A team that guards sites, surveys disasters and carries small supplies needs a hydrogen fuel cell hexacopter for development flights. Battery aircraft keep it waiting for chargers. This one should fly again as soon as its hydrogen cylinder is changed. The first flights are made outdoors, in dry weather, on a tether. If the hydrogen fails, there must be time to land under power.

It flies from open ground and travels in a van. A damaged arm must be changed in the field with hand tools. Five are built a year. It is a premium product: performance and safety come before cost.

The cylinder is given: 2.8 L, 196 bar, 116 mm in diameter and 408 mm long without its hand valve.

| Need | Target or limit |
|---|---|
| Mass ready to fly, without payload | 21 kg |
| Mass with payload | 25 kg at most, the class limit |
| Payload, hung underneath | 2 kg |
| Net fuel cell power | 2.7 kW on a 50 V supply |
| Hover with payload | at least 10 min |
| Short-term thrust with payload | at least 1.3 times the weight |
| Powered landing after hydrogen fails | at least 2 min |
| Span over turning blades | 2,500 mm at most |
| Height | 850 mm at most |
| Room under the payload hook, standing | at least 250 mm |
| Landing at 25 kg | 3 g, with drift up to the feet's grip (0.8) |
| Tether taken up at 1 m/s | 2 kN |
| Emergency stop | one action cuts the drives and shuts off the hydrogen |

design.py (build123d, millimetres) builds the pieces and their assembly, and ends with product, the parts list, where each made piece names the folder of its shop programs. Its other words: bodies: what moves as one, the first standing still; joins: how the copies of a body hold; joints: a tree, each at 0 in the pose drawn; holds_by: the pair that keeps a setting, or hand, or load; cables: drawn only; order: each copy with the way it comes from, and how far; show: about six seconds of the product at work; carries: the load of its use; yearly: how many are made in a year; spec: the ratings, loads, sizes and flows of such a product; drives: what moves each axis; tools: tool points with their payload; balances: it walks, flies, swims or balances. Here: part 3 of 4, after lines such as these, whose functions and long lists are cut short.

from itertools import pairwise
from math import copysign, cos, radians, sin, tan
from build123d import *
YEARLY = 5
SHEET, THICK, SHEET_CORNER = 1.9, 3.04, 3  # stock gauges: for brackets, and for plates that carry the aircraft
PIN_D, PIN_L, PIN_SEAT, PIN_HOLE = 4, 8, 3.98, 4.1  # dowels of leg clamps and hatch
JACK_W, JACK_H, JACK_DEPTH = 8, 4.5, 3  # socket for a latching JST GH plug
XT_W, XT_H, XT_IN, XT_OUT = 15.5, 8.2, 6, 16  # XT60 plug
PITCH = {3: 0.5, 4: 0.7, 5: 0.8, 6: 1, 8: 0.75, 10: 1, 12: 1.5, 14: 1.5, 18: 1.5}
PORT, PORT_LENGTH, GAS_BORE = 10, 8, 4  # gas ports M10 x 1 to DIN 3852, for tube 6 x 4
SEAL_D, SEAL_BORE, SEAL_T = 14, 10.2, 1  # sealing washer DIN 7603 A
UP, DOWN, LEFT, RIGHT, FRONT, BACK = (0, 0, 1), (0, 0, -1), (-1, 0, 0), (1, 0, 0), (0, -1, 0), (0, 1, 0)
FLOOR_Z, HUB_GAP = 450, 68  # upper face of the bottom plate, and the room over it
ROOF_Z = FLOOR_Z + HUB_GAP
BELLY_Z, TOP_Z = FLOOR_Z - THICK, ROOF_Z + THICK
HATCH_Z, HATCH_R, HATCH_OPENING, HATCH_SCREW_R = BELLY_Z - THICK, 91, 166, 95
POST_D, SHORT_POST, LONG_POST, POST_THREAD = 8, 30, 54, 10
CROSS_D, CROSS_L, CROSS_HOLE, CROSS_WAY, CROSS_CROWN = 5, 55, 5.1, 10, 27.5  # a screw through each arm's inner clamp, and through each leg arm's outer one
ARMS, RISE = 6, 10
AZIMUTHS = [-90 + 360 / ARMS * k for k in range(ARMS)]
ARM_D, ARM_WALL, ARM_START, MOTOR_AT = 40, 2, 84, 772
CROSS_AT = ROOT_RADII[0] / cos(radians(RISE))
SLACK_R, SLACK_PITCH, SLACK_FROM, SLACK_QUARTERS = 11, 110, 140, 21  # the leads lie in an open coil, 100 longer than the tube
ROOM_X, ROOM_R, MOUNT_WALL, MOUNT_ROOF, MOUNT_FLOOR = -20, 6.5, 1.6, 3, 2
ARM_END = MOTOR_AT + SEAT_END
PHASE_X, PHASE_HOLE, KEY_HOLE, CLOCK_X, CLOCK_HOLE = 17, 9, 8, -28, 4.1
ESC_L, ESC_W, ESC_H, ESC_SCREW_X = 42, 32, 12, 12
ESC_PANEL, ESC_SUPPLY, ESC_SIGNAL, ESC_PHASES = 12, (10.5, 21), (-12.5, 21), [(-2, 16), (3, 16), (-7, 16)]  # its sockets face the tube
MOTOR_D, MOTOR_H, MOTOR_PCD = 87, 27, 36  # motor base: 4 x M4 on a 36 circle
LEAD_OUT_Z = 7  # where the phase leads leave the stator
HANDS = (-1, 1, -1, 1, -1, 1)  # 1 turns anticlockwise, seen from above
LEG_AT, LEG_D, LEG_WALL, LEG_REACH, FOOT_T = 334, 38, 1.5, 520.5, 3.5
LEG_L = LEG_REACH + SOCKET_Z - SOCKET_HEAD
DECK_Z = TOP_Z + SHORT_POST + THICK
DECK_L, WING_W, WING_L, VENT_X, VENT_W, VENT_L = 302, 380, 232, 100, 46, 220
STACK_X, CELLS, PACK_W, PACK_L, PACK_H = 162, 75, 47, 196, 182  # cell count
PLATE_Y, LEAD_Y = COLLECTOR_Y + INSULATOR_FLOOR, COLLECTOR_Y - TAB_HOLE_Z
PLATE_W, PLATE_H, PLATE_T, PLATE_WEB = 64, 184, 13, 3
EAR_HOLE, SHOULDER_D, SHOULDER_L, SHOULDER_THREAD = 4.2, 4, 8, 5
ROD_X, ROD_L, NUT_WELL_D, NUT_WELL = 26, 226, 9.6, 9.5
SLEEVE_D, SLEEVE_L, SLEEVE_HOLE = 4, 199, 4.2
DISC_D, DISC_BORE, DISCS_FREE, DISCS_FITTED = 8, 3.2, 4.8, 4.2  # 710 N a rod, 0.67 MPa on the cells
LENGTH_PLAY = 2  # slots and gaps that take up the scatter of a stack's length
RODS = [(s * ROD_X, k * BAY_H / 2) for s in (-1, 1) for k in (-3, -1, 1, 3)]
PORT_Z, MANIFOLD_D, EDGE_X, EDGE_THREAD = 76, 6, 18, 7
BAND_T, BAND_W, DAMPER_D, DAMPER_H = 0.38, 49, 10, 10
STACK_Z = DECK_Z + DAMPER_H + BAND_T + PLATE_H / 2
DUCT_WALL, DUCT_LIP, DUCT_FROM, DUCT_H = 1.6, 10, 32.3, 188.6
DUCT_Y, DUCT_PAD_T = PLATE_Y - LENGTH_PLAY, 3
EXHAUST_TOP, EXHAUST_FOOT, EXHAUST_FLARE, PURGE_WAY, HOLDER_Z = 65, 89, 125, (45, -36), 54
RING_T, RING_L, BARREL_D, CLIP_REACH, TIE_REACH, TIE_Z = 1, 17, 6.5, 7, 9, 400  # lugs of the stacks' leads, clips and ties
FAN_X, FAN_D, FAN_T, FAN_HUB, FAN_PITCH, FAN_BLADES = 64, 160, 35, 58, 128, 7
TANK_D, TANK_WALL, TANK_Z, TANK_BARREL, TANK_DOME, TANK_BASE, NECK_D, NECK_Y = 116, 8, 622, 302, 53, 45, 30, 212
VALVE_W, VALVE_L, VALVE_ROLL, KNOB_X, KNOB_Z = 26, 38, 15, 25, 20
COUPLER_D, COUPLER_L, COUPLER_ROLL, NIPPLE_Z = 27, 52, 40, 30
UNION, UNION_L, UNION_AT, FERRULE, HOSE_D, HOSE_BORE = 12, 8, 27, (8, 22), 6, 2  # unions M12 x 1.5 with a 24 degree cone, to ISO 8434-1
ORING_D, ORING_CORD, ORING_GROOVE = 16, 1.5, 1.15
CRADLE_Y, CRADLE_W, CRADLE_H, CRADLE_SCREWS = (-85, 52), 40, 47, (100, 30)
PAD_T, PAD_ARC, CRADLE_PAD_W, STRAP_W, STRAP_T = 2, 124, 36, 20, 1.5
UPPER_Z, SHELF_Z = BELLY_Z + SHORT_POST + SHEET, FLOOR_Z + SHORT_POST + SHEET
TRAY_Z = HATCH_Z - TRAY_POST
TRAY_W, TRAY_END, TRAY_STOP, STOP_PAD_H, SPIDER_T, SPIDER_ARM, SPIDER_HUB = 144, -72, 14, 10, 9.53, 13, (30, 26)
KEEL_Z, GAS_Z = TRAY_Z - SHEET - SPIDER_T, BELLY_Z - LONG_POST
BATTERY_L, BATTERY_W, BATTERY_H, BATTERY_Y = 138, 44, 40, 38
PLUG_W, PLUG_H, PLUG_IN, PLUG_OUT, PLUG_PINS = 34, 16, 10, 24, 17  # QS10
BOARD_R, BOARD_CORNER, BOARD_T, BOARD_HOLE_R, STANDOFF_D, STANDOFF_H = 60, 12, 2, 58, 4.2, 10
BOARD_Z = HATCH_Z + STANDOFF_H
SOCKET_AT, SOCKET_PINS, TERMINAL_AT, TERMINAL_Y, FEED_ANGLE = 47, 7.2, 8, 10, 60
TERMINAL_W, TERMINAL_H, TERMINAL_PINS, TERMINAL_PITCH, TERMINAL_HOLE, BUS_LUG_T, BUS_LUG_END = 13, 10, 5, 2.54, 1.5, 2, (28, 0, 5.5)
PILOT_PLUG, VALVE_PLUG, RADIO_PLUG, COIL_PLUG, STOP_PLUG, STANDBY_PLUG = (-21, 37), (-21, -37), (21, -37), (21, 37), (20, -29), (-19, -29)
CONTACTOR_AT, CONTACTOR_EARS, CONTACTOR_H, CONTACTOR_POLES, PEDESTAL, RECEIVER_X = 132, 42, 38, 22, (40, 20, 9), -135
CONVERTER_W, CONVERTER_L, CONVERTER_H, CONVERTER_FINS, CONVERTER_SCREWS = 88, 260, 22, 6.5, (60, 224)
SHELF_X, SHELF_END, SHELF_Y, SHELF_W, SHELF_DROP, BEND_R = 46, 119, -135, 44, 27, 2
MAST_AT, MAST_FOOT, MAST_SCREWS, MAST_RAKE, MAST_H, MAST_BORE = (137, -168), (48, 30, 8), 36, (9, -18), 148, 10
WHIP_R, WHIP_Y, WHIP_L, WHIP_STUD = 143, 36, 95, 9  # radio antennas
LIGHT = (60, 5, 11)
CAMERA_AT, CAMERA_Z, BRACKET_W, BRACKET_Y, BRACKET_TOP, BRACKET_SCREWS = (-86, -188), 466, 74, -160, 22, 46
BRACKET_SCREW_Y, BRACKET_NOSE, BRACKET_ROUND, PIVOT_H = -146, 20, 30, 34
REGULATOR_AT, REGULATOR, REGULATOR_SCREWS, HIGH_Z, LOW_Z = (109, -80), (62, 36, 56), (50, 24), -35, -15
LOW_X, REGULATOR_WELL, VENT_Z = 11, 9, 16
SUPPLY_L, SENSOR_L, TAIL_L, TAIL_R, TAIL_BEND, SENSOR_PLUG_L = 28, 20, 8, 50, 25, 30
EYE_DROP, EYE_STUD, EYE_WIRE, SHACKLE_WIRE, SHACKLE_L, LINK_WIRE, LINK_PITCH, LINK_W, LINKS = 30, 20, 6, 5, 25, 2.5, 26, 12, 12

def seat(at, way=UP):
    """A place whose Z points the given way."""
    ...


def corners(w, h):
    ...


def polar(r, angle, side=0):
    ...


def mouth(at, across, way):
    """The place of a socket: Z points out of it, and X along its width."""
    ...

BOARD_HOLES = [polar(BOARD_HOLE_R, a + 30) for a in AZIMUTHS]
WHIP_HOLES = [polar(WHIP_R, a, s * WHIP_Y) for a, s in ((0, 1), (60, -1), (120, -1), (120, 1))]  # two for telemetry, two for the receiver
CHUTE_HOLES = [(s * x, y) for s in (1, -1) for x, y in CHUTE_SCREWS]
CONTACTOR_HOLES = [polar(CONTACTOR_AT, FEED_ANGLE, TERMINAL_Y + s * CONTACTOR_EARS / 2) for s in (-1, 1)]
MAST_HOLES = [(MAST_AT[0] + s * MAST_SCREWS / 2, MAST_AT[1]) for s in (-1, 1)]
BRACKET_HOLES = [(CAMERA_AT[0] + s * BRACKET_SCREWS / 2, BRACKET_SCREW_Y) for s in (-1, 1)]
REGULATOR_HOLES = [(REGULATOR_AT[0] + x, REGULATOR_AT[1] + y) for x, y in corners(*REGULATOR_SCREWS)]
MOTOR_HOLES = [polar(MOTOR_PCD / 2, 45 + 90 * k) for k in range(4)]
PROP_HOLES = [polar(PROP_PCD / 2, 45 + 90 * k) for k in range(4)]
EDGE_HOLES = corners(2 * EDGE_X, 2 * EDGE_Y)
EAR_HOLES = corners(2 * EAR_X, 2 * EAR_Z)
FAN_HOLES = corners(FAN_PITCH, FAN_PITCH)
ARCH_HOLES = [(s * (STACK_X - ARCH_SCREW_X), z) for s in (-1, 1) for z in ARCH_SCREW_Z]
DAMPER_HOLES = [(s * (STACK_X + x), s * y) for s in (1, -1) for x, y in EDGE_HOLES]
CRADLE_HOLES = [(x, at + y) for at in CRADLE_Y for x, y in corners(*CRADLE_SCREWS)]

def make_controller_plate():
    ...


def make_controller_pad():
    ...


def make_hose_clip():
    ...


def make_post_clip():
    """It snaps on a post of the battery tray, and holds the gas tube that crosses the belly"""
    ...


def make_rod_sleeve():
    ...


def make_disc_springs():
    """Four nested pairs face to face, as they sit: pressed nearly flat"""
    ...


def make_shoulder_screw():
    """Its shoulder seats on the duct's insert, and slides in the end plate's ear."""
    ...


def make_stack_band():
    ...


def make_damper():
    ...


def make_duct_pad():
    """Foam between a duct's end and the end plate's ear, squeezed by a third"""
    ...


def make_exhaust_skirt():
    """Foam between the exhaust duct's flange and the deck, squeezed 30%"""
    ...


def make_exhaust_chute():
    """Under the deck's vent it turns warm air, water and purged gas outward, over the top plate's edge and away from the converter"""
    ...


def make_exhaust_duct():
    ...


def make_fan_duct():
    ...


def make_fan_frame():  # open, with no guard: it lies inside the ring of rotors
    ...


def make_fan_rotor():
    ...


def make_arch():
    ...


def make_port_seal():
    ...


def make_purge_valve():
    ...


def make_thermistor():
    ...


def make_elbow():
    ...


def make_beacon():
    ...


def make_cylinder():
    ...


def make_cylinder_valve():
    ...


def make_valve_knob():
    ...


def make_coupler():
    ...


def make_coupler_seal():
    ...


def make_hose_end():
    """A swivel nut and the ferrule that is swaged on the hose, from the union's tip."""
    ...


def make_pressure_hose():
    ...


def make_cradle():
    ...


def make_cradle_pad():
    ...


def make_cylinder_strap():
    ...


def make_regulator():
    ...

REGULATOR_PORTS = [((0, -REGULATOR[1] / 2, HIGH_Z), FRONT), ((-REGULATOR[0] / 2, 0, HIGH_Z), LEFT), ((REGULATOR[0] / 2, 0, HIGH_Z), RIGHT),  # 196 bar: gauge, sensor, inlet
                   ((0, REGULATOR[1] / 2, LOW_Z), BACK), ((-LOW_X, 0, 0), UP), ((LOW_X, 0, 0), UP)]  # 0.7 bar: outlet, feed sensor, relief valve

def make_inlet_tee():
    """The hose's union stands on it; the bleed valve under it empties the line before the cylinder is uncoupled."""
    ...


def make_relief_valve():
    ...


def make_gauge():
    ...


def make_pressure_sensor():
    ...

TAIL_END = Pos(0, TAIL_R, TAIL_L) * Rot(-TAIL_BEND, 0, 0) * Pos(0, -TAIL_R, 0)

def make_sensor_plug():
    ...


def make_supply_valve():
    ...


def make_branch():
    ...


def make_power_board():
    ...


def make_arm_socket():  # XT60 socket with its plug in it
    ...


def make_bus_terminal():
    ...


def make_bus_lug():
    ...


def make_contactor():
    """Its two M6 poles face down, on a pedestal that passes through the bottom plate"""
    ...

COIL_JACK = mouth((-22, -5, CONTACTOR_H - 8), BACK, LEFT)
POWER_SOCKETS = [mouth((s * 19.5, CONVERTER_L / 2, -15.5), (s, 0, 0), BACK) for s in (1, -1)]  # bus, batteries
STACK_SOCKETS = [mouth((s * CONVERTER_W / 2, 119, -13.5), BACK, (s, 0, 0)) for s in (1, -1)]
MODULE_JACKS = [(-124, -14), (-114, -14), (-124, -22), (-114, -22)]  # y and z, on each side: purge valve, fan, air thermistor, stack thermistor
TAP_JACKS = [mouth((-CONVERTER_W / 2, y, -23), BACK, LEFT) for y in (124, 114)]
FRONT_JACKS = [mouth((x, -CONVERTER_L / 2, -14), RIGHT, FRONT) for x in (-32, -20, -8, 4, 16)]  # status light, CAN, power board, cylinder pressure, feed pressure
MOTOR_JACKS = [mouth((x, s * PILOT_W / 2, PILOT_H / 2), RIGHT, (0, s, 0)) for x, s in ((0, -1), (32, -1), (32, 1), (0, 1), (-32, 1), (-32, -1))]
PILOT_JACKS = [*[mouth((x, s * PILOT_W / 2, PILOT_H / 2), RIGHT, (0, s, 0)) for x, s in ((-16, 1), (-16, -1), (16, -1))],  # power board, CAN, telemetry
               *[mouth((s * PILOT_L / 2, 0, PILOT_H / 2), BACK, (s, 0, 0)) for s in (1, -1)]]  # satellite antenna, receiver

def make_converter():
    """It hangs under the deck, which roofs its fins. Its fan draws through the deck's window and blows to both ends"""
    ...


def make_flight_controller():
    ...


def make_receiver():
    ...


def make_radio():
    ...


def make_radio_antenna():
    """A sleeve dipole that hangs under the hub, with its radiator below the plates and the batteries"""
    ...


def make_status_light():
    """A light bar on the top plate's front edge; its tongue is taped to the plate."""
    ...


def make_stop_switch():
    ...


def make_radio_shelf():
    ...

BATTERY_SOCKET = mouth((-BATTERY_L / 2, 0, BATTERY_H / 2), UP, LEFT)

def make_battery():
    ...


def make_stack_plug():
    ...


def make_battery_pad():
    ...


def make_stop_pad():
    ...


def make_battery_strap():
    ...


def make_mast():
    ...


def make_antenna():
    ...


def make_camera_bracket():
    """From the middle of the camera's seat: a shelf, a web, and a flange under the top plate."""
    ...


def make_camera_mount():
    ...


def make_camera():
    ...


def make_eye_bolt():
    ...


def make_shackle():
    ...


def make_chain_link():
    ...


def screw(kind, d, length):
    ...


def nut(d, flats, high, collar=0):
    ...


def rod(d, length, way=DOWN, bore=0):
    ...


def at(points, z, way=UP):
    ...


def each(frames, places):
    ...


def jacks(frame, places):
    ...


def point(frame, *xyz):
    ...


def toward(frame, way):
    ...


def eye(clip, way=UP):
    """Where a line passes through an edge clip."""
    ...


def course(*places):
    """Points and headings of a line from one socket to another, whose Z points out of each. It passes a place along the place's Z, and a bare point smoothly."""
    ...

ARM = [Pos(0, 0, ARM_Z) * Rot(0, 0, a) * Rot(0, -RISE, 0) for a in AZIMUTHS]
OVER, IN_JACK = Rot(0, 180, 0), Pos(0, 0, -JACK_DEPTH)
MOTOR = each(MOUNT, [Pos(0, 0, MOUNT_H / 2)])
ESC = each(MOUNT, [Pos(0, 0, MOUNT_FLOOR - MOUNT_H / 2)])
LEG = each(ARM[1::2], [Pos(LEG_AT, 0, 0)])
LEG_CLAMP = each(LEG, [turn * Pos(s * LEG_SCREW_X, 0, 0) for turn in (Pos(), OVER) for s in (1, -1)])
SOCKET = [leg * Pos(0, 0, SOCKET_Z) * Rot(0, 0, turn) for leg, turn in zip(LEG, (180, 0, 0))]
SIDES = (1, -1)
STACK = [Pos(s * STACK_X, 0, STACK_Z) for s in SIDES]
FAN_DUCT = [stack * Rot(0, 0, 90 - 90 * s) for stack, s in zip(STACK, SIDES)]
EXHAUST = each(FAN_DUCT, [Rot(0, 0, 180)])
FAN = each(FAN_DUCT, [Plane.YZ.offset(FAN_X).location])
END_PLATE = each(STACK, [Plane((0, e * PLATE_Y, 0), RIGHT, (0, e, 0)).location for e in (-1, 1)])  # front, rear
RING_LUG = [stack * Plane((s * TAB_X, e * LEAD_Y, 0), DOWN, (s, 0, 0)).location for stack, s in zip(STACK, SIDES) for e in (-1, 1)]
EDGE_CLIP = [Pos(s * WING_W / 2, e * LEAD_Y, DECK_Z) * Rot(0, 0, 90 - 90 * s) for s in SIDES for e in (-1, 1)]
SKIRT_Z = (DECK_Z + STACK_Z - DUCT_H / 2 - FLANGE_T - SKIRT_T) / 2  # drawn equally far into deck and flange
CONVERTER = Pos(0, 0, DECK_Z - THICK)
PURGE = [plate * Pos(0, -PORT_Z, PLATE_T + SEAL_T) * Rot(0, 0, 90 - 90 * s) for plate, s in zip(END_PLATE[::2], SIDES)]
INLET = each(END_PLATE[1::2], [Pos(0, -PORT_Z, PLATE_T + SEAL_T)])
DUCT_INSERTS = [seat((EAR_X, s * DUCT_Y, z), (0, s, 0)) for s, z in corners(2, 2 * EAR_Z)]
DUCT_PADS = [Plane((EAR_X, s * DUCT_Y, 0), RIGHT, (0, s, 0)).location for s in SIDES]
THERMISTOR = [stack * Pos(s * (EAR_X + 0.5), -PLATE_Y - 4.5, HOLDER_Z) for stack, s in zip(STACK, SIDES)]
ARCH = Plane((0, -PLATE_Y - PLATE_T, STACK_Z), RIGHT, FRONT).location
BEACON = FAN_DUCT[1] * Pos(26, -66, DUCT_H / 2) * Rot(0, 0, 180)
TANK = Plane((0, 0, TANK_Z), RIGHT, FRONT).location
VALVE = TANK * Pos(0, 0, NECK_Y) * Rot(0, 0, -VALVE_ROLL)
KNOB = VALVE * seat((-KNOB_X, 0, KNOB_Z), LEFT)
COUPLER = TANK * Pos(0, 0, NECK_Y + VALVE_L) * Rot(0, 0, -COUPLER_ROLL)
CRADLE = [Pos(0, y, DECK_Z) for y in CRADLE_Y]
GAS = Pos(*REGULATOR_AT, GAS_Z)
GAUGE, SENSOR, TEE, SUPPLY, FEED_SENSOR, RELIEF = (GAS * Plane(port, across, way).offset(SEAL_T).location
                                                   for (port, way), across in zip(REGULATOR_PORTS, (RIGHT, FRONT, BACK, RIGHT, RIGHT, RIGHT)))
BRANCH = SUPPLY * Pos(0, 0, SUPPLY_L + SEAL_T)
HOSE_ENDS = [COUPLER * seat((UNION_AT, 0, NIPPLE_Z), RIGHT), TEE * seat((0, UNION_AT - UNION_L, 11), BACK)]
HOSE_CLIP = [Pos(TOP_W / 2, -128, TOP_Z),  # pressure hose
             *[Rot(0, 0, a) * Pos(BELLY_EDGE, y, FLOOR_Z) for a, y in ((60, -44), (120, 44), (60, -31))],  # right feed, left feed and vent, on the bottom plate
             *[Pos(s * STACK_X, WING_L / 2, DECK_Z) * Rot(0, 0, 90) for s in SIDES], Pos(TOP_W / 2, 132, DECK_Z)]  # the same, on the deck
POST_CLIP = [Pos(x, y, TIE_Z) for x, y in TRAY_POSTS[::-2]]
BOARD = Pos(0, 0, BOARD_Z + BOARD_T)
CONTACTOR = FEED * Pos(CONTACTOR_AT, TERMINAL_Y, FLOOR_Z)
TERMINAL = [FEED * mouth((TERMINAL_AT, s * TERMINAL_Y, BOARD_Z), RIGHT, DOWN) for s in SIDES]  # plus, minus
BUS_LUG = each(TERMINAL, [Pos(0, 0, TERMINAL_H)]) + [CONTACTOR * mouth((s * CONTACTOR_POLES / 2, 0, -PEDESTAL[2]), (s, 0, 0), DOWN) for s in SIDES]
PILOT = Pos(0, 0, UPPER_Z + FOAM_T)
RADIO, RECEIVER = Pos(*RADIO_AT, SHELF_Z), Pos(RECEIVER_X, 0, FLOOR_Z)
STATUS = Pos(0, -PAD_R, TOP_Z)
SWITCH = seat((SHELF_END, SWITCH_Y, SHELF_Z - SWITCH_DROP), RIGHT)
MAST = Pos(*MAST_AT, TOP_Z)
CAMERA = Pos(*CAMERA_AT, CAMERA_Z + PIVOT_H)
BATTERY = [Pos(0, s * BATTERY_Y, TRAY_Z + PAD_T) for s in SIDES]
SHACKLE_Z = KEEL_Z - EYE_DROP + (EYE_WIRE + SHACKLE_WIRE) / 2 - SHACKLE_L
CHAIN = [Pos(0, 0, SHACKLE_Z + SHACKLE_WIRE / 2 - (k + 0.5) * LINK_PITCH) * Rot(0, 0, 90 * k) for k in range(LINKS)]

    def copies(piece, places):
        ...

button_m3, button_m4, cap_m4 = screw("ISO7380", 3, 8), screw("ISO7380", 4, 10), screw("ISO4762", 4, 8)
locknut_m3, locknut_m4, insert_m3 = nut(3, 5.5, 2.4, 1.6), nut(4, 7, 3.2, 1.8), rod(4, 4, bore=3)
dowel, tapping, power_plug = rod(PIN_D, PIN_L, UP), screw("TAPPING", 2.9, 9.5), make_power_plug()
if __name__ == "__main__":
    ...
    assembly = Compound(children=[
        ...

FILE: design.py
        *copies(rod(3, ROD_L), each(STACK, [seat((x, ROD_L / 2, z), BACK) for x, z in RODS])),  # Tie rod
        *copies(make_rod_sleeve(), each(STACK, [seat((x, -SLEEVE_L / 2, z), BACK) for x, z in RODS])),  # Rod sleeve
        *copies(make_disc_springs(), each(END_PLATE, at(RODS, PLATE_T - NUT_WELL))),  # Disc spring pack
        *copies(locknut_m3, each(END_PLATE, at(RODS, PLATE_T - NUT_WELL + DISCS_FITTED))),  # Tie nut
        *copies(make_stack_band(), each(STACK, [Pos(0, 0, PLATE_H / 2), Pos(0, 0, -PLATE_H / 2 - BAND_T)])),  # Stack band
        *copies(screw("ISO4762", 3, 6), each(STACK, at(EDGE_HOLES, PLATE_H / 2 + BAND_T))),  # Band screw
        *copies(make_damper(), at(DAMPER_HOLES, DECK_Z)),  # Damper
        *copies(screw("ISO7380", 3, 6), at(DAMPER_HOLES + CRADLE_HOLES, DECK_Z - THICK, DOWN)),  # Underdeck screw
        *copies(make_fan_duct(), FAN_DUCT),  # Fan duct
        *copies(make_exhaust_duct(), EXHAUST),  # Exhaust duct
        *copies(insert_m3, each(FAN_DUCT + EXHAUST, DUCT_INSERTS)),  # Duct insert
        *copies(make_duct_pad(), each(FAN_DUCT + EXHAUST, DUCT_PADS)),  # Duct pad
        *copies(make_shoulder_screw(), each(END_PLATE, at(EAR_HOLES, -LENGTH_PLAY))),  # Duct screw
        *copies(make_exhaust_skirt(), [Pos(s * VENT_X, 0, SKIRT_Z) for s in SIDES]),  # Exhaust skirt
        *copies(make_exhaust_chute(), [CONVERTER, CONVERTER * Rot(0, 0, 180)]),  # Exhaust chute
        *copies(tapping, at(CHUTE_HOLES, DECK_Z)),  # Chute screw
        *copies(make_fan_frame(), FAN),  # Fan frame
        *copies(make_fan_rotor(), FAN),  # Fan rotor
        *copies(rod(5, 6, bore=4), each(FAN, at(FAN_HOLES, 0))),  # Fan insert
        *copies(screw("ISO7380", 4, 40), each(FAN, at(FAN_HOLES, FAN_T))),  # Fan screw
        *copies(make_purge_valve(), PURGE),  # Purge valve
        *copies(make_elbow(), INLET),  # Gas elbow
        *copies(make_thermistor(), THERMISTOR),  # Thermistor
        ARCH * make_arch(),  # Arch-1
        *copies(button_m3, each([ARCH], at(ARCH_HOLES, THICK))),  # Arch screw
        BEACON * make_beacon(),  # Beacon-1

        *copies(make_cradle(), CRADLE),  # Cradle
        *copies(insert_m3, at(CRADLE_HOLES, DECK_Z, DOWN)),  # Cradle insert
        *copies(make_cradle_pad(), [Pos(0, y, TANK_Z) for y in CRADLE_Y]),  # Cradle pad

        *copies(make_cylinder_strap(), CRADLE),  # Cylinder strap
        TANK * make_cylinder(),  # Hydrogen cylinder-1
        VALVE * make_cylinder_valve(),  # Cylinder valve-1
        KNOB * make_valve_knob(),  # Valve knob-1
        COUPLER * make_coupler(),  # Coupler-1
        COUPLER * Pos(0, 0, ORING_GROOVE / 2) * make_coupler_seal(),  # Coupler seal-1
        GAS * make_regulator(),  # Regulator-1
        *copies(screw("ISO4762", 4, 55), at(REGULATOR_HOLES, GAS_Z - REGULATOR[2] + REGULATOR_WELL, DOWN)),  # Regulator screw
        TEE * make_inlet_tee(),  # Inlet tee-1
        *copies(make_hose_end(), HOSE_ENDS),  # Hose end
        Pos() * make_pressure_hose(),  # Pressure hose-1
        *copies(make_hose_clip(), HOSE_CLIP),  # Hose clip
        *copies(make_post_clip(), POST_CLIP),  # Post clip
        FEED_SENSOR * make_pressure_sensor(),  # Feed sensor-1
        RELIEF * make_relief_valve(),  # Relief valve-1
        GAUGE * make_gauge(),  # Gauge-1
        SENSOR * make_pressure_sensor(),  # Pressure sensor-1
        SENSOR * Pos(0, 0, SENSOR_L) * make_sensor_plug(),  # Sensor plug-1
        SUPPLY * make_supply_valve(),  # Supply valve-1
        BRANCH * make_branch(),  # Gas branch-1
        *copies(make_port_seal(), PURGE + INLET + [GAUGE, SENSOR, TEE, SUPPLY, BRANCH, FEED_SENSOR, RELIEF]),  # Port seal

        *copies(rod(STANDOFF_D, STANDOFF_H, UP, 3), at(BOARD_HOLES, HATCH_Z)),  # Standoff
        Pos(0, 0, BOARD_Z) * make_power_board(),  # Power board-1
        *copies(screw("ISO7380", 3, 6), each([BOARD], at(BOARD_HOLES, 0))),  # Board screw
        *copies(make_arm_socket(), [BOARD * Rot(0, 0, a) * Pos(SOCKET_AT, 0, 0) for a in AZIMUTHS]),  # Arm connector
        *copies(make_bus_terminal(), TERMINAL),  # Bus terminal
        *copies(make_bus_lug(), BUS_LUG),  # Bus lug
        *copies(screw("ISO7380", 6, 10), each(BUS_LUG, [Pos(0, 0, BUS_LUG_T)])),  # Bus screw
        CONTACTOR * make_contactor(),  # Contactor-1
        *copies(button_m4, at(CONTACTOR_HOLES, BELLY_Z, DOWN)),  # Contactor screw
        CONVERTER * make_converter(),  # Hybrid converter-1
        *copies(button_m4, at(corners(*CONVERTER_SCREWS), DECK_Z)),  # Converter screw
        *copies(power_plug, each([CONVERTER], POWER_SOCKETS)),  # Converter plug
        *copies(make_stack_plug(), each([CONVERTER], STACK_SOCKETS)),  # Stack plug
        *copies(make_battery_pad(), each(BATTERY, [Pos(0, 0, -PAD_T)])),  # Battery pad
        mouth((BATTERY_L / 2, 0, TRAY_Z - SHEET + TRAY_STOP - STOP_PAD_H / 2), BACK, RIGHT) * make_stop_pad(),  # Stop pad-1
        *copies(make_battery(), BATTERY),  # Battery
        *copies(make_battery_strap(), BATTERY),  # Battery strap
        *copies(power_plug, each(BATTERY, [BATTERY_SOCKET])),  # Battery plug
        Pos(0, 0, UPPER_Z - SHEET) * make_controller_plate(),  # Controller plate-1
        Pos(0, 0, UPPER_Z) * make_controller_pad(),  # Controller pad-1
        PILOT * make_flight_controller(),  # Flight controller-1
        RECEIVER * make_receiver(),  # Receiver-1
        Pos(0, SHELF_Y, SHELF_Z) * make_radio_shelf(),  # Radio shelf-1
        RADIO * make_radio(),  # Telemetry radio-1
        *copies(make_radio_antenna(), at(WHIP_HOLES, BELLY_Z)),  # Radio antenna
        *copies(nut(6, 10, 3), at(WHIP_HOLES, FLOOR_Z)),  # Antenna nut
        STATUS * make_status_light(),  # Status light-1
        SWITCH * make_stop_switch(),  # Stop switch-1
        SWITCH * seat((0, 0, -SHEET), DOWN) * nut(8, 13, 4),  # Switch nut-1
        MAST * make_mast(),  # Mast-1
        *copies(rod(4, 6, bore=3), at(MAST_HOLES, TOP_Z, DOWN)),  # Mast insert
        *copies(button_m3, at(MAST_HOLES, ROOF_Z, DOWN)),  # Mast screw
        MAST * Pos(*MAST_RAKE, MAST_H) * make_antenna(),  # Satellite antenna-1
        Pos(*CAMERA_AT, CAMERA_Z) * make_camera_bracket(),  # Camera bracket-1
        *copies(screw("ISO7380", 4, 12), at(BRACKET_HOLES, TOP_Z)),  # Bracket screw
        *copies(locknut_m4, at(BRACKET_HOLES, ROOF_Z - SHEET, DOWN)),  # Bracket nut
        CAMERA * make_camera_mount(),  # Camera mount-1
        seat((*CAMERA_AT, CAMERA_Z - SHEET), DOWN) * screw("ISO7380", 5, 10),  # Camera base screw-1
        CAMERA * make_camera(),  # Camera-1
        CAMERA * seat((-7.5, 0, 0), LEFT) * screw("ISO4762", 5, 20),  # Camera pivot screw-1
        Pos(0, 0, KEEL_Z) * make_eye_bolt(),  # Eye bolt-1
        Pos(0, 0, TRAY_Z) * nut(6, 10, 5.2, 1.8),  # Eye nut-1
        Pos(0, 0, SHACKLE_Z) * make_shackle(),  # Shackle-1
        *copies(make_chain_link(), CHAIN),  # Tether link
    ])


# ---------------------------------------------------------------- wiring and hoses
# Their courses inside the arms and the hub, under the deck and at the rear

def lead(d, colour, *places):
    return {"d": d, "finish": f"{colour} rubber", "through": [["frame", tuple(spot), tuple(way)] for spot, way in course(*places)]}


def poles(place, pitch, out=0):
    """Where plus and minus leave a plug."""
    return [place * Pos(s * pitch / 2, 0, out) for s in SIDES]


def mirrored(side, *points):
    return [(side * x, y, z) for x, y, z in points]


def within(frame, *points):
    return [point(frame, *p) for p in points]


def arm_leads(k):
    """Supply pair and signal pair through the tube, and three phases from the stator. Their slack lets the controller be plugged outside its mount, and the hatch be lowered."""
    arm, esc = ARM[k], ESC[k]
    def slack(angle):
        return within(arm, *[(SLACK_FROM + n * SLACK_PITCH / 4, *polar(SLACK_R, angle + 90 * n)) for n in range(SLACK_QUARTERS + 1)])
    feeds = poles(BOARD * Rot(0, 0, AZIMUTHS[k]) * mouth((SOCKET_AT + 24, 0, XT_H / 2), BACK, RIGHT), SOCKET_PINS)
    inlets = poles(esc * mouth((ESC_PANEL, *ESC_SUPPLY), UP, LEFT), SOCKET_PINS, -JACK_DEPTH)
    loops = (within(esc, (13, -4, 35), (-22, -3, 33), (-22, 3, 19)), within(esc, (9, 2, 36), (-30, 3, 37), (-31, 8, 22)),
             within(esc, (11, -2, 38), (-22, -4, 37), (-24, -10, 21)))
    return [*[lead(3.5, colour, feed, point(arm, CROSS_AT - 4, s * 5.5, -12), *slack(25 * s - 90), inlet) for colour, s, feed, inlet in zip(("red", "black"), SIDES, feeds, inlets)],
            lead(2.5, "white", PILOT * MOTOR_JACKS[k] * IN_JACK, *[arm * seat((x, 6, 9), RIGHT) for x in (ARM_START, CROSS_AT + 6)], *slack(90),
                 esc * seat((ESC_PANEL, *ESC_SIGNAL), LEFT) * IN_JACK),
            *[lead(3, "black", *[MOTOR[k] * Pos(PHASE_X, 0, 0) * seat((*polar(2, 120 * n), z), DOWN) for z in (LEAD_OUT_Z, -MOUNT_ROOF)], *loop, esc * seat((ESC_PANEL, *socket), LEFT) * IN_JACK)
              for n, (loop, socket) in enumerate(zip(loops, ESC_PHASES))]]


def module_leads(k):
    """All of a module's leads end on the converter, under the same deck: they are plugged before the power pack goes on."""
    s, outward, front = SIDES[k], (SIDES[k], 0, 0), -PLATE_Y - PLATE_T
    x, y, valve = s * (STACK_X + 35.5), front - SEAL_T - 8, STACK_Z - PORT_Z
    minus, plus = (RING_LUG[n] * seat((RING_L, 0, BARREL_D / 2 + 0.25), RIGHT) for n in (2 * k, 2 * k + 1))
    plug = poles(CONVERTER * STACK_SOCKETS[k], SOCKET_PINS, XT_OUT)
    purge, fan, air, cells = jacks(CONVERTER, [mouth((s * CONVERTER_W / 2, *jack), BACK, outward) for jack in MODULE_JACKS])
    coil, coil_plug = poles(mouth((x, y, valve - 4), BACK, outward), 2), poles(purge, 2)
    return [
        lead(5, "red", plus, eye(EDGE_CLIP[2 * k + 1], DOWN), *mirrored(s, (188, 92, 532), (138, 119, 527), (103, 123, 532)), plug[0]),
        lead(5, "black", minus, eye(EDGE_CLIP[2 * k], DOWN), *mirrored(s, (195, -76, 534), (187, -26, 538), (169, 85, 544), (142, 117, 540)), plug[1]),
        lead(2, "grey", STACK[k] * seat((s * PACK_W / 2, -70, -PORT_Z), outward),
             *mirrored(s, (197, -78, 576), (198, -82, 565), (191, -78, 548), (175, -94, 537), (155, -111, 534), (100, -118, 532)), cells),  # stack's thermistor
        lead(3.5, "black", FAN_DUCT[k] * seat((FAN_X + 5, 0, -FAN_D / 2), DOWN), *mirrored(s, (199, -56, 547), (187, -74, 544), (162, -103, 542), (132, -119, 540)), fan),
        lead(1.5, "white", coil[0], *mirrored(s, (207, -126, 565), (180, -129, 540), (144, -125, 535)), coil_plug[0]),  # purge valve's coil
        lead(1.5, "white", coil[1], *mirrored(s, (207, -128, 565), (180, -132, 542), (144, -128, 539)), coil_plug[1]),
        lead(1.5, "black", THERMISTOR[k] * seat((0, -4.5, 8), FRONT),
             *mirrored(s, (205, -117, 694), (210, -109, 621), (205, -109, 577), (188, -112, 547), (101, -120, 534)), air),
        lead(4, "white", seat((x, y, valve), outward), *mirrored(s, (212, -123, 590), (210, -123, 605), (188, -121, 612), (132, -118, 610)),
             STACK[k] * seat((-s * PURGE_WAY[0], DUCT_WALL - DUCT_Y, PURGE_WAY[1]), FRONT)),  # purge tube
        lead(5, "black", *[seat((s * (STACK_X + 11), front - 10, z), way) for z, way in ((valve - 13, DOWN), (550, UP))]),  # water drain
    ]


def power_leads():
    bus, pack = (poles(CONVERTER * socket, PLUG_PINS, PLUG_OUT) for socket in POWER_SOCKETS)
    rear, front = (poles(battery * BATTERY_SOCKET, PLUG_PINS, PLUG_OUT) for battery in BATTERY)
    board_plus, board_minus, contactor_in, contactor_out = each(BUS_LUG, [seat(BUS_LUG_END, RIGHT)])
    taps, tap_jacks = each(BATTERY, [seat((-BATTERY_L / 2, 15, BATTERY_H - 8), LEFT)]), jacks(CONVERTER, TAP_JACKS)
    return [
        lead(8.5, "red", bus[0], (43, 179, 541), (65, 183, 561), (67, 164, 637), (71, 188, 656), (76, 216, 642), (79, 202, 521), (86, 196, 475), contactor_in),
        lead(8.5, "black", bus[1], (39, 188, 534), (74, 187, 555), (77, 163, 634), (81, 189, 654), (86, 217, 638), (88, 196, 532), (91, 163, 452), (66, 94, 438), board_minus),
        lead(8.5, "red", contactor_out, board_plus),
        lead(8.5, "red", front[0], (-123, -16, 415), (-123, 16, 408), rear[1]),  # series link
        lead(8.5, "red", rear[0], (-117, 53, 422), (-116, 83, 427), (-64, 112, 447), (-53, 129, 459), (-43, 173, 478), (-34, 183, 513), pack[0]),
        lead(8.5, "black", front[1], (-134, 12, 399), (-116, 62, 401), (-91, 87, 411), (-60, 110, 434), (-45, 125, 463), (-73, 196, 512), (-39, 203, 539), pack[1]),
        lead(3, "white", taps[0], (-85, 75, 430), (-79, 99, 445), (-79, 122, 462), (-85, 154, 491), (-78, 161, 522), tap_jacks[0]),  # cell taps and thermistor
        lead(3, "white", taps[1], (-87, -2, 429), (-84, 51, 434), (-76, 94, 441), (-75, 113, 458), (-90, 160, 506), (-82, 158, 527), (-61, 125, 530), tap_jacks[1]),  # cell taps and thermistor
    ]


def signal_leads():
    light, can, standby, high, low = jacks(CONVERTER, FRONT_JACKS)
    power, pilot_can, telemetry, satellite, control = jacks(PILOT, PILOT_JACKS)
    to_pilot, to_valve, to_radio, to_coil, to_stop, to_standby = each([BOARD], at([PILOT_PLUG, VALVE_PLUG, RADIO_PLUG, COIL_PLUG, STOP_PLUG, STANDBY_PLUG], 0))
    whips = at(WHIP_HOLES, BELLY_Z + WHIP_STUD)
    return [
        lead(3, "red", SWITCH * seat((0, 0, -16), DOWN), (65, -121, 471), (50, -105, 482), (30, -73, 509), (21, -43, 502), to_stop),  # both poles of the stop switch
        lead(3, "black", to_coil, (19, 37, 495), (27, 56, 508), CONTACTOR * COIL_JACK * IN_JACK),
        lead(3.5, "black", to_standby, (-29, -44, 489), (-43, -71, 499), (-53, -105, 494), (-46, -158, 490), (-22, -179, 522), standby),
        lead(3, "black", to_pilot, (-19, 35, 472), power),
        lead(3, "black", to_valve, (-36, -57, 480), (-52, -85, 475), (-52, -110, 450), (-8, -106, 424), (79, -62, 404), (137, -60, 405), (180, -51, 398), SUPPLY * seat((40, 0, SUPPLY_L / 2), RIGHT)),
        lead(3, "black", to_radio, (17, -41, 503), (28, -61, 515), (58, -99, 498), RADIO * seat((-18, 11, 8), BACK)),
        lead(3, "grey", telemetry, (1, -65, 508), (17, -84, 515), (62, -100, 500), RADIO * seat((-10, 11, 8), BACK)),
        lead(3.5, "grey", control, (-80, 14, 514), (-98, 18, 506), (-105, 7, 469), RECEIVER * seat((13, 0, 8), RIGHT)),
        lead(3, "grey", pilot_can, (-28, -61, 498), (-39, -88, 498), (-47, -130, 490), (-44, -172, 503), (-36, -174, 539), can),
        lead(4, "black", MAST * seat((*MAST_RAKE, MAST_H), DOWN), point(MAST, *[rake / 2 for rake in MAST_RAKE], MAST_H / 2), MAST * seat((0, 0, -1), DOWN),
             (118, -167, 497), (80, -147, 502), (63, -111, 511), (61, -81, 513), (68, -22, 499), satellite),
        lead(4, "black", SENSOR * Pos(0, 0, SENSOR_L) * TAIL_END * Pos(0, 0, SENSOR_PLUG_L), (-25, -109, 399), (-32, -139, 418), (-34, -181, 461), (-28, -177, 496), (-19, -168, 546), high),
        lead(3, "black", FEED_SENSOR * Pos(0, 0, SENSOR_L - TAIL_L), FEED_SENSOR * Pos(0, 0, SENSOR_L), (95, -106, 438), (87, -140, 445), (77, -156, 459), (60, -166, 486), (34, -160, 524), low),
        lead(2.5, "black", STATUS * seat((LIGHT[0] / 2 - 3, -LIGHT[1] / 2, 2)), (19, -165, 544), (-24, -175, 556), (-35, -149, 542), light),
        lead(2, "black", RADIO * seat((9, -17, 8), FRONT), (121, -171, 483), (122, -118, 470), (119, -98, 466), (122, -66, 463), (127, -38, 468), (135, 1, 478), whips[0]),  # coaxial leads
        lead(2, "black", RADIO * seat((0, -17, 8), FRONT), (53, -170, 507), (40, -102, 515), (46, -23, 511), (61, 68, 502), (85, 95, 487), whips[1]),
        lead(2, "black", RECEIVER * seat((6, 23, 8), BACK), (-128, 48, 494), (-121, 58, 505), (-96, 82, 512), (-52, 122, 497), whips[2]),
        lead(2, "black", RECEIVER * seat((-6, 23, 8), BACK), (-139, 39, 457), whips[3]),
    ]


def gas_tubes():
    """Each is clipped to the bottom plate and to the deck. The relief valve blows off aft, in free air."""
    right, left = poles(BRANCH, 12, 20)
    elbows = each(INLET, [seat((0, 20, 10), BACK)])
    return [
        lead(6, "black", right, (116, 32, 382), (119, 87, 399), eye(HOSE_CLIP[1]), (129, 125, 476), eye(HOSE_CLIP[4]), elbows[0]),
        lead(6, "black", left, (99, 23, 390), (77, 60, 407), *each(POST_CLIP, [seat((0, TIE_REACH, 0), LEFT)]), (-102, 115, 412), eye(HOSE_CLIP[2]),
             (-146, 124, 505), eye(HOSE_CLIP[5]), elbows[1]),
        lead(6, "black", RELIEF * seat((0, 14, VENT_Z), BACK), (119, -34, 407), (114, 54, 396), eye(HOSE_CLIP[3]), (149, 131, 519), eye(HOSE_CLIP[6]), seat((151, 165, 590), FRONT)),
    ]


# ---------------------------------------------------------------- order of assembly

def names(piece, count=1, lot=0):
    """The copies of one lot, where a piece comes in lots of that count."""
    return [f"{piece}-{lot * count + n + 1}" for n in range(count)]


def put(what, way=UP, travel=40, frame=Pos()):
    return {"put": what, "from": toward(frame, way), "travel": travel}


def aside(name, steps, way=UP, travel=100, frame=Pos()):
    return [{"group": name, "steps": steps}, put([f"@{name}"], way, travel, frame)]


def sealed(seal, what, way):
    """A gas fitting goes in over its sealing washer."""
    return [put(names("Port seal", 1, seal), way), put(what, way)]


def tube_name(k):
    return f"{'Leg arm' if k % 2 else 'Arm'} tube-{k // 2 + 1}"


def propeller_name(k):
    return names("Propeller CW" if HANDS[k] < 0 else "Propeller CCW", 1, k // 2)


def motor_fixed(k):
    return names("Motor base", 1, k) + names("Motor stator", 1, k) + names("Motor bearing outer ring", 2, k)


def motor_moving(k):
    return names("Motor bell", 1, k) + names("Motor magnets", 1, k) + names("Motor bearing inner ring", 2, k)


def arm_steps(k):
    """The arm slides into its loosened clamps, which carry it, and its cross screws fix it: one, or two in a leg arm. It comes out the same way, with the hub shut."""
    f, cover = ARM[k], names("Cover screw", 4, k)
    return [*aside(f"arm {k + 1}", [
        {"put": names("Motor mount", 1, k)},
        put([tube_name(k)], LEFT, 50, f), put(names("Clocking screw", 1, k), DOWN, 20, f), put(names("Tube bush", 1, k), LEFT, 20, f),
        {"put": names("Phase bush", 1, k), "path": [toward(f, (0, 0, -12)), toward(f, (30, 0, 0))]},
        put(motor_fixed(k) + motor_moving(k), UP, 40, f), put(names("Motor screw", 4, k), DOWN, 70, f),
        put(names("Speed controller", 1, k), RIGHT, 70, f), put(names("Controller screw", 2, k), DOWN, 20, f),
        put(names("Mount cover", 1, k), RIGHT, 40, f), put(cover[::3], BACK, 30, f), put(cover[1:3], FRONT, 30, f)], RIGHT, 130, f),
        put(names("Cross screw", 1, k) + (names("Cross screw", 1, ARMS + k // 2) if k % 2 else []), DOWN, 120)]


def leg_clamp_steps(*halves):
    return [step for n in halves for step in aside(f"leg clamp {n + 1}", [
        {"put": names("Leg clamp", 1, n)}, put(names("Leg pin", 1, n), DOWN, 20, LEG_CLAMP[n])], DOWN, 50, LEG_CLAMP[n])]


def leg_steps(k):
    f = LEG[k]
    return [
        *leg_clamp_steps(4 * k + 2, 4 * k + 3), put(names("Upper leg plate", 1, k), UP, 20, f), put(names("Leg screw", 4, k), UP, 70, f),
        *leg_clamp_steps(4 * k, 4 * k + 1),
        *aside(f"leg {k + 1}", [
            {"put": names("Leg socket", 1, k)}, put(names("Leg tube", 1, k), DOWN, 30, f), put(names("Pinch screw", 1, k), RIGHT, 40, SOCKET[k]),
            put(names("Foot", 1, k), DOWN, 30, f), put(names("Lower leg plate", 1, k), UP, 20, f), put(names("Socket screw", 4, k), UP, 20, f)], DOWN, 30, f),
        put(names("Leg nut", 4, k), DOWN, 20, f)]


def collector_steps(n):
    return aside(f"collector {n + 1}", [
        {"put": names("Collector", 1, n)}, *[put(names(piece, 1, n), way, 20, RING_LUG[n]) for piece, way in (("Ring lug", UP), ("Lug screw", UP), ("Lug nut", DOWN))]], FRONT, 240)


def duct_steps(n, f):
    inserts, pads = names("Duct insert", 4, n), names("Duct pad", 2, n)
    return [put(inserts[::3], BACK, 40, f), put(inserts[1:3], FRONT, 40, f), put(pads[:1], BACK, 40, f), put(pads[1:], FRONT, 40, f)]


def module_steps(k):
    front, rear, f = 2 * k, 2 * k + 1, FAN_DUCT[k]
    def pile(piece, lot, count=1):
        return put(names(piece, count, lot), FRONT, 240)
    return aside(f"module {k + 1}", [
        {"put": names("End plate", 1, rear)}, pile("Tie rod", k, 8), put(names("Disc spring pack", 8, rear), BACK), put(names("Tie nut", 8, rear), BACK),
        pile("Rod sleeve", k, 8), pile("Insulator", rear), pile("Stack seal", rear), *collector_steps(rear), pile("Fuel cell stack", k), *collector_steps(front),
        pile("Insulator", front), pile("Stack seal", front), pile("End plate", front), pile("Disc spring pack", front, 8), pile("Tie nut", front, 8),
        put(names("Stack band", 1, 2 * k)), put(names("Band screw", 4, k)), put(names("Stack band", 1, 2 * k + 1), DOWN), put(names("Damper", 4, k), DOWN),
        *sealed(k, names("Purge valve", 1, k), FRONT), *sealed(k + 2, names("Gas elbow", 1, k), BACK),
        *aside(f"fan duct {k + 1}", [
            {"put": names("Fan duct", 1, k)}, *duct_steps(k, f), put(names("Fan insert", 4, k), RIGHT, 20, f),
            put(names("Fan frame", 1, k) + names("Fan rotor", 1, k), RIGHT, 40, f), put(names("Fan screw", 4, k), RIGHT, 60, f)], RIGHT, 60, f),
        *aside(f"exhaust duct {k + 1}", [{"put": names("Exhaust duct", 1, k)}, *duct_steps(k + 2, EXHAUST[k])], LEFT, 60, f),
        put(names("Duct screw", 4, front), FRONT), put(names("Duct screw", 4, rear), BACK)], UP, 240)


def clip_steps(piece, places, *which):
    return [put(names(piece, 1, n), RIGHT, 30, places[n]) for n in which]


ORDER = [
    {"put": ["Bottom plate-1"]}, put(names("Hatch nut", 6)), put(["Hatch pin-1"]), put(names("Grommet", 2)), put(names("Short post", 2, 7)), put(names("Shelf screw", 2, 4), DOWN),
    put(names("Long post", 4), DOWN), put(names("Post screw", 4, 1)), put(["Contactor-1"]), put(names("Contactor screw", 2), DOWN), put(["Receiver-1"]),
    put(names("Radio antenna", 4), DOWN), put(names("Antenna nut", 4)), *clip_steps("Hose clip", HOSE_CLIP, 1, 2, 3),
    *aside("shelf", [{"put": ["Radio shelf-1"]}, put(["Stop switch-1"], RIGHT), put(["Switch nut-1"], LEFT, 90)]), put(names("Shelf screw", 2, 5)), put(["Telemetry radio-1"]),
    # The hub screws stand on their heads, and locate the clamp halves and the top plate
    put(names("Hub screw", 24), DOWN, 120), put(names("Short clamp", 6) + names("Tall clamp", 3) + names("Tall pinned clamp", 3), UP, 90),
    put(names("Short clamp", 9)[6:] + names("Tall clamp", 9)[3:] + names("Short pinned clamp", 3), UP, 80),
    *aside("top plate", [
        {"put": ["Top plate-1"]}, put(names("Short post", 10)), put(names("Deck screw", 10), DOWN), *clip_steps("Hose clip", HOSE_CLIP, 0),
        put(["Camera bracket-1"], DOWN), put(names("Bracket screw", 2)), put(names("Bracket nut", 2), DOWN, 80),
        *aside("mast", [{"put": ["Mast-1"]}, put(names("Mast insert", 2), DOWN)]), put(names("Mast screw", 2), DOWN)], UP, 200),
    put(names("Hub nut", 24)),  # run on loosely, and tightened when the arms are in
    *[step for k in range(ARMS) for step in arm_steps(k)], put(["Status light-1"]),
    *[step for k in range(3) for step in leg_steps(k)],
    *aside("hatch", [
        {"put": ["Hatch-1"]}, put(names("Standoff", 6), DOWN), put(names("Short post", 14)[10:]), put(names("Shelf screw", 4), DOWN),
        put(names("Tray post", 4), DOWN), put(names("Post screw", 4)),
        *aside("power board", [{"put": ["Power board-1"]}, put(names("Arm connector", 6)), put(names("Bus terminal", 2), DOWN)]), put(names("Board screw", 6)),
        put(["Controller plate-1"]), put(names("Shelf screw", 4, 1)), put(["Controller pad-1"]), put(["Flight controller-1"])], DOWN, 160),
    put(names("Hatch screw", 6), DOWN, 110), put(names("Bus lug", 4), DOWN, 110), put(names("Bus screw", 4), DOWN, 110),
    *aside("power pack", [
        {"put": ["Deck-1"]}, *clip_steps("Edge clip", EDGE_CLIP, 0, 1, 2, 3), *clip_steps("Hose clip", HOSE_CLIP, 6, 5, 4), put(names("Exhaust skirt", 2)),
        put(["Hybrid converter-1"], DOWN), put(names("Converter screw", 4)), put(["Stack plug-1"], RIGHT, 170), put(["Stack plug-2"], LEFT, 170),
        *[step for k in range(2) for step in aside(f"cradle {k + 1}", [{"put": names("Cradle", 1, k)}, put(names("Cradle insert", 4, k), DOWN), put(names("Cradle pad", 1, k), UP, 60)])],
        *module_steps(0), *module_steps(1), put(names("Underdeck screw", 16), DOWN), put(names("Exhaust chute", 2), DOWN), put(names("Chute screw", 8), UP, 220),
        put(["Arch-1"], FRONT), put(names("Arch screw", 4), FRONT), put(names("Thermistor", 2), FRONT), put(["Beacon-1"])], UP, 250),
    put(names("Deck screw", 10, 1), UP, 30), put(names("Converter plug", 2), BACK, 60), put(["Satellite antenna-1"]), put(names("Post clip", 2), DOWN, 60),
    *aside("battery tray", [
        {"put": ["Battery tray-1"]}, put(["Tether spider-1"], DOWN), put(["Eye bolt-1", "Shackle-1"], DOWN), put(["Eye nut-1"]), put(names("Battery pad", 2)), put(["Stop pad-1"])], DOWN),
    put(names("Tray screw", 4), DOWN, 80),
    *aside("regulator", [
        {"put": ["Regulator-1"]}, *sealed(4, ["Gauge-1"], FRONT), *sealed(5, ["Pressure sensor-1", "Sensor plug-1"], LEFT), *sealed(6, ["Inlet tee-1"], RIGHT),
        *sealed(7, ["Supply valve-1"], BACK), *sealed(8, ["Gas branch-1"], BACK), *sealed(9, ["Feed sensor-1"], UP), *sealed(10, ["Relief valve-1"], UP)], DOWN),
    put(names("Regulator screw", 4), DOWN, 80),
    put(names("Battery", 2), LEFT, 260), {"put": names("Battery strap", 2), "in_place": "threaded"}, put(names("Battery plug", 2), LEFT),
    put(["Camera mount-1"], FRONT, 60), put(["Camera base screw-1"], DOWN), put(["Camera-1"]), put(["Camera pivot screw-1"], LEFT),
    {"put": ["Hydrogen cylinder-1", "Cylinder valve-1", "Valve knob-1"], "path": [[0, 0, 55], [0, -340, 0]]},
    {"put": names("Cylinder strap", 2), "in_place": "threaded"}, *aside("coupler", [{"put": ["Coupler-1"]}, put(["Coupler seal-1"], BACK)], FRONT),
    *[put([end], UP, 20, place) for end, place in zip(names("Hose end", 2), HOSE_ENDS)],
    {"put": ["Pressure hose-1"], "in_place": "threaded"},  # it comes with its ends swaged on, and is bent into its clip
    *[put(what, UP, 40, ARM[k]) for k in range(ARMS) for what in (propeller_name(k), names("Propeller cap", 1, k), names("Propeller screw", 4, k))],
    *[{"put": [link], "in_place": "threaded"} for link in names("Tether link", LINKS)],  # the chain comes welded, and hangs on the shackle's screw pin
]


# ---------------------------------------------------------------- parts list

def made(folder, material="aluminium 6061-T6", finish="#1d1e21 anodised aluminium"):
    return {"folder": folder, "material": material, "finish": finish}


def bought(name, finish, material, grams, *threads, **more):
    return {"bought": name, "finish": finish, "material": material, "grams": grams, **({"threads": list(threads)} if threads else {}), **more}


def thread(d, start, way, length, male=False):
    return {"male": male, "d": d, "pitch": PITCH[d], "from": start, "to": tuple(Vector(start) + Vector(way) * length)}


def standard(name, finish="stainless steel"):
    return {"bought": name, "finish": finish}

BLACK, DARK, ALLOY, STEEL = "black plastic", "blackened steel", "aluminium 6061-T6", "stainless steel 316"
STUD = thread(PORT, (0, 0, 0), DOWN, PORT_LENGTH, True)
MOTOR_NAME = "brushless outrunner motor 87 x 27, 36N42P, 100 rpm/V, 50 V 1500 W"
FAN_NAME = "axial fan 160 x 35 with brushless motor, 48 V 50 W"
TANK_NAME = "type 3 hydrogen cylinder 2.8 L, 196 bar, with hand valve and burst disc"
EYE_NAME = "swivel eye bolt M6 with D shackle 5 mm"
SENSOR_NAME = "pressure sensor 250 bar, M10x1, 5 V, with lead and plug"
HOSE_NAME = "microbore hydrogen hose DN2, 400 bar, with swaged ends and swivel nuts M12x1.5"
CARBON = "#17181b paint"
ROTORS = [f"rotor {k + 1}" for k in range(ARMS)]
FANS = ["right fan", "left fan"]

product = {
    "name": "Hydrogen fuel cell hexacopter",
    "yearly": YEARLY,
    "pieces": {
        **{name: made(name.lower().replace(" ", "_")) for name in (
            "Bottom plate", "Hatch", "Top plate", "Deck", "Tether spider", "Controller plate", "Short clamp", "Tall clamp", "Short pinned clamp", "Tall pinned clamp", "Short post", "Long post", "Tray post",
            "Motor mount", "Propeller cap", "Leg clamp", "Upper leg plate", "Lower leg plate", "Leg socket", "End plate", "Arch")},
        "Mount cover": made("mount_cover", "PA12", "#2b2d33 plastic"),
        "Fan duct": made("fan_duct", "PA12", "#33363d plastic"),
        "Exhaust duct": made("exhaust_duct", "PA12", "#33363d plastic"),
        "Exhaust chute": made("exhaust_chute", "PA12", BLACK),
        "Cradle": made("cradle", "PA12", BLACK),
        "Mast": made("mast", "PA12", "#b4b4be plastic"),
        "Radio shelf": made("radio_shelf", "aluminium 5052-H32"),
        "Battery tray": made("battery_tray", "aluminium 5052-H32"),
        "Camera bracket": made("camera_bracket", "aluminium 5052-H32"),
        "Collector": made("collector", "copper", "gold"),
        "Stack band": made("stack_band", "stainless steel 304", "stainless steel"),
        "Insulator": made("insulator", "phenolic laminate", "#2a211c plastic"),
        "Duct pad": made("duct_pad", "foam", "black foam"),
        "Exhaust skirt": made("exhaust_skirt", "foam", "black foam"),
        "Battery pad": made("battery_pad", "rubber EPDM", "black rubber"),
        "Stop pad": made("stop_pad", "rubber EPDM", "black rubber"),
        "Cradle pad": made("cradle_pad", "rubber EPDM", "black rubber"),
        "Controller pad": made("controller_pad", "foam", "black foam"),
        "Power board": made("power_board", "FR4", "green"),

        # Stock tubes with a twill skin, which their supplier cuts and drills. Their modulus is 160 GPa. The arms ring near the rotors' speed in hover, so each rotor is balanced to 10 g mm
        **{name: bought(f"high-modulus carbon fibre tube {ARM_D} x {ARM_WALL}, {ARM_END - ARM_START} long, with {holes} holes", CARBON, "carbon fibre", 250)
           for name, holes in (("Arm tube", 3), ("Leg arm tube", 9))},
        "Leg tube": bought(f"carbon fibre tube {LEG_D} x {LEG_WALL}, {LEG_L:.1f} long", CARBON, "carbon fibre", 130),
        "Motor base": bought(MOTOR_NAME, "black paint", ALLOY, 42, *[thread(4, (x, y, 0), UP, 6) for x, y in MOTOR_HOLES]),
        "Motor stator": bought(MOTOR_NAME, "copper", "copper", 125),
        "Motor bearing outer ring": bought(MOTOR_NAME, "steel", "bearing steel 100Cr6", 4),
        "Motor bearing inner ring": bought(MOTOR_NAME, "steel", "bearing steel 100Cr6", 2),
        "Motor bell": bought(MOTOR_NAME, "black paint", ALLOY, 65, *[thread(3, (x, y, MOTOR_H), DOWN, 5.5) for x, y in PROP_HOLES]),
        "Motor magnets": bought(MOTOR_NAME, "nickel", "steel", 28),
        "Propeller CW": bought("carbon propeller 28 x 9.2 inch, clockwise", "#232c3c paint", "carbon fibre", 95),
        "Propeller CCW": bought("carbon propeller 28 x 9.2 inch, anticlockwise", "#232c3c paint", "carbon fibre", 95),
        "Speed controller": bought("potted sensorless speed controller (ESC), 100 V 40 A", "black paint", ALLOY, 60, *[thread(3, (s * ESC_SCREW_X, 0, 0), UP, 7) for s in SIDES]),
        "Foot": bought("rubber tube plug for tube 38 x 1.5", "black rubber", "rubber EPDM", 13),
        "Fuel cell stack": bought("open-cathode PEM fuel cell stack, 75 plates with membranes, 46 V 32 A, with thermistor", "#3a3a3c paint", STEEL, 1750),
        "Fan frame": bought(FAN_NAME, "#22242a plastic", "PBT-GF30", 270),
        "Fan rotor": bought(FAN_NAME, BLACK, "PBT-GF30", 140),
        "Damper": bought(f"rubber bobbin mount {DAMPER_D} x {DAMPER_H}, M3 male and female", "black rubber", "rubber NR", 3,
                         thread(3, (0, 0, DAMPER_H), UP, 6, True), thread(3, (0, 0, 0), UP, 5)),
        "Purge valve": bought("solenoid purge valve with water drain, normally closed, swivel stud M10x1, 12 V 2 W", "#3c3d42 plastic", "PPS-GF40", 45, STUD),
        "Gas elbow": bought("banjo compression elbow M10x1 for tube 6", "stainless steel", STEEL, 27, STUD),
        "Beacon": bought("remote identification beacon, self-powered", "#2b2d33 plastic", "ABS", 20),
        "Hydrogen cylinder": bought(TANK_NAME, "#d8200e paint", "carbon fibre", 1790, thread(18, (0, 0, NECK_Y), DOWN, 15)),
        "Cylinder valve": bought(TANK_NAME, "brass", "brass CW617N", 290, thread(18, (0, 0, 0), DOWN, 15, True), thread(14, (0, 0, VALVE_L), UP, 10, True)),
        "Valve knob": bought(TANK_NAME, "#3a3a3c plastic", "PA6-GF30", 20),
        "Coupler": bought("hydrogen cylinder coupler with swivel nut M14x1.5 and excess-flow limiter, 350 bar", "stainless steel", STEEL, 210, thread(14, (0, 0, 0), UP, 11),
                          thread(UNION, (UNION_AT, 0, NIPPLE_Z), LEFT, UNION_L, True)),
        "Pressure hose": bought(HOSE_NAME, "black rubber", "rubber NBR", 16, tube=HOSE_D),
        "Hose end": bought(HOSE_NAME, "stainless steel", STEEL, 17, thread(UNION, (0, 0, 0), DOWN, UNION_L)),
        "Inlet tee": bought("adjustable tee M10x1 with union M12x1.5 and bleed valve, 400 bar", "stainless steel", STEEL, 75, STUD,
                            thread(UNION, (0, UNION_AT - UNION_L, 11), FRONT, UNION_L, True)),
        "Relief valve": bought("relief valve for hydrogen, opens at 1 bar, M10x1, with outlet for tube 6", "aluminium", ALLOY, 22, STUD),
        "Feed sensor": bought("pressure sensor 2.5 bar, M10x1, 5 V, with lead and plug", "stainless steel", STEEL, 25, STUD),
        "Cylinder strap": bought("webbing strap 20 mm with cam buckle", "black fabric", "fabric", 30, flexible=True),
        "Regulator": bought("hydrogen pressure regulator, 350 bar to 0.7 bar", "aluminium", ALLOY, 310,
                            *[thread(PORT, port, way, -PORT_LENGTH - 1) for port, way in REGULATOR_PORTS]),
        "Gauge": bought("pressure gauge 40 mm, 0 to 250 bar, M10x1", "#e6e6ea paint", STEEL, 65, STUD),
        "Pressure sensor": bought(SENSOR_NAME, "stainless steel", STEEL, 25, STUD),
        "Sensor plug": bought(SENSOR_NAME, "white plastic", "PA6", 6),
        "Thermistor": bought("air thermistor 10 k in a plug housing", "white plastic", "PA6", 2),
        "Supply valve": bought("solenoid valve for hydrogen, normally closed, M10x1, 12 V 4 W", "stainless steel", STEEL, 100, STUD, thread(PORT, (0, 0, SUPPLY_L), DOWN, PORT_LENGTH + 1)),
        "Gas branch": bought("push-in Y fitting M10x1 for tube 6", BLACK, "PBT-GF30", 12, STUD),
        "Arm connector": bought("XT60PW connector with plug, 60 A", "yellow plastic", "PA6", 8),
        "Bus terminal": bought("board power terminal M6, 25 pins, 250 A", "tin", "brass C360", 14, thread(6, (0, 0, 0), UP, TERMINAL_H)),
        "Bus lug": bought("crimp cable lug M6 for 16 mm2", "tin", "copper", 8),
        "Contactor": bought("sealed DC contactor 72 V 200 A, coil 48 V 2 W", BLACK, "PBT-GF30", 120, *[thread(4, (0, s * CONTACTOR_EARS / 2, 0), UP, POST_THREAD) for s in SIDES],
                            *[thread(6, (s * CONTACTOR_POLES / 2, 0, -PEDESTAL[2]), UP, TERMINAL_H) for s in SIDES]),
        "Hybrid converter": bought("fan-cooled fuel cell hybrid converter and stack controller, 50 V 2.9 kW, with charger, BMS and fused 200 A battery path", "black paint", ALLOY, 620,
                                   *[thread(4, (x, y, 0), DOWN, POST_THREAD) for x, y in corners(*CONVERTER_SCREWS)]),
        "Battery": bought("lithium polymer battery 6S 22.2 V 3300 mAh 60C, with QS10 socket, protection and thermistor", BLACK, "PVC", 490),
        **{name: bought("QS10 anti-spark plug, 200 A", BLACK, "PA6", 26) for name in ("Battery plug", "Converter plug")},
        "Stack plug": bought("XT60 plug, 60 A", "yellow plastic", "PA6", 4),
        "Rod sleeve": bought(f"polyolefin heat-shrink sleeve 4.8/2.4, {SLEEVE_L} long", BLACK, "HDPE", 1.4),
        "Disc spring pack": bought(f"8 disc springs DIN 2093, {DISC_D} x {DISC_BORE} x 0.5, nested in pairs, {DISCS_FREE} high when free", DARK, "spring steel", 1.3),
        "Duct screw": bought(f"shoulder screw {SHOULDER_D} x {SHOULDER_L}, M3", "stainless steel", STEEL, 1.7, thread(3, (0, 0, 0), DOWN, SHOULDER_THREAD, True)),
        "Ring lug": bought("crimp ring terminal M3 for 6 mm2", "tin", "copper", 2),
        "Edge clip": bought("edge clip for 3 mm sheet, with tie for a 5 mm cable", BLACK, "PA6", 1),
        "Hose clip": bought("edge clip for 3 mm sheet, with tie for a 6 mm hose", BLACK, "PA6", 1),
        "Post clip": bought("clip for an 8 mm rod, with tie for a 6 mm hose", BLACK, "PA6", 1),
        "Tube bush": bought("open nylon cable bush for a 36 hole", BLACK, "PA6", 1),
        "Phase bush": bought("open nylon cable bush for a 9 hole", BLACK, "PA6", 0.1),
        "Grommet": bought("oval rubber grommet for a 50 x 24 slot", "black rubber", "rubber EPDM", 2),
        "Port seal": bought("sealing washer DIN 7603 A 10 x 14 x 1", "aluminium", "aluminium 5052-H32", 0.2),
        "Battery strap": bought("hook-and-loop strap 20 mm", "black fabric", "fabric", 6, flexible=True),
        "Flight controller": bought("flight controller with IMU and barometer, 5 V 3 W", BLACK, "ABS", 60),
        "Receiver": bought("radio control receiver 2.4 GHz, 5 V", BLACK, "ABS", 15),
        "Telemetry radio": bought("telemetry radio with two antenna sockets, 12 V 2 W", "aluminium", ALLOY, 35),
        "Radio antenna": bought("bulkhead sleeve dipole 2.4 GHz, M6x0.75, with coaxial lead", BLACK, "TPU", 8, {**thread(6, (0, 0, 0), UP, WHIP_STUD, True), "pitch": 0.75}),
        "Status light": bought("LED status light bar, 5 V 1 W", "#2b2d33 plastic", "PC", 5),
        "Stop switch": bought("latching stop switch, normally closed, M8x0.75, 60 V 3 A", "red plastic", "PA6", 8, thread(8, (0, 0, 0), DOWN, 10, True)),
        "Satellite antenna": bought("GNSS antenna with compass, 62 mm, 5 V", "#1c2238 plastic", "ASA", 35),
        "Camera": bought("action camera in its frame, self-powered", "#2e3034 plastic", "PC", 145),
        "Camera mount": bought("action camera swivel mount, M5", BLACK, ALLOY, 40, thread(5, (4.5, 0, 0), RIGHT, 8), thread(5, (0, 0, -PIVOT_H), UP, POST_THREAD)),
        "Eye bolt": bought(EYE_NAME, "stainless steel", STEEL, 44, thread(6, (0, 0, 0), UP, EYE_STUD, True)),
        "Shackle": bought(EYE_NAME, "stainless steel", STEEL, 19),
        "Tether link": bought("long-link chain 2.5 x 26", "stainless steel", STEEL, 2.5),

        **{name: standard(f"ISO2338 {PIN_D}x{PIN_L}") for name in ("Leg pin", "Hatch pin")},
        "Cross screw": standard(f"ISO4762 M{CROSS_D}x{CROSS_L}"),
        "Regulator screw": standard("ISO4762 M4x55"),
        "Tray screw": standard("ISO7380 M4x20"),
        "Bus screw": standard("ISO7380 M6x10"),
        "Antenna nut": standard("ISO4035 M6x0.75"),
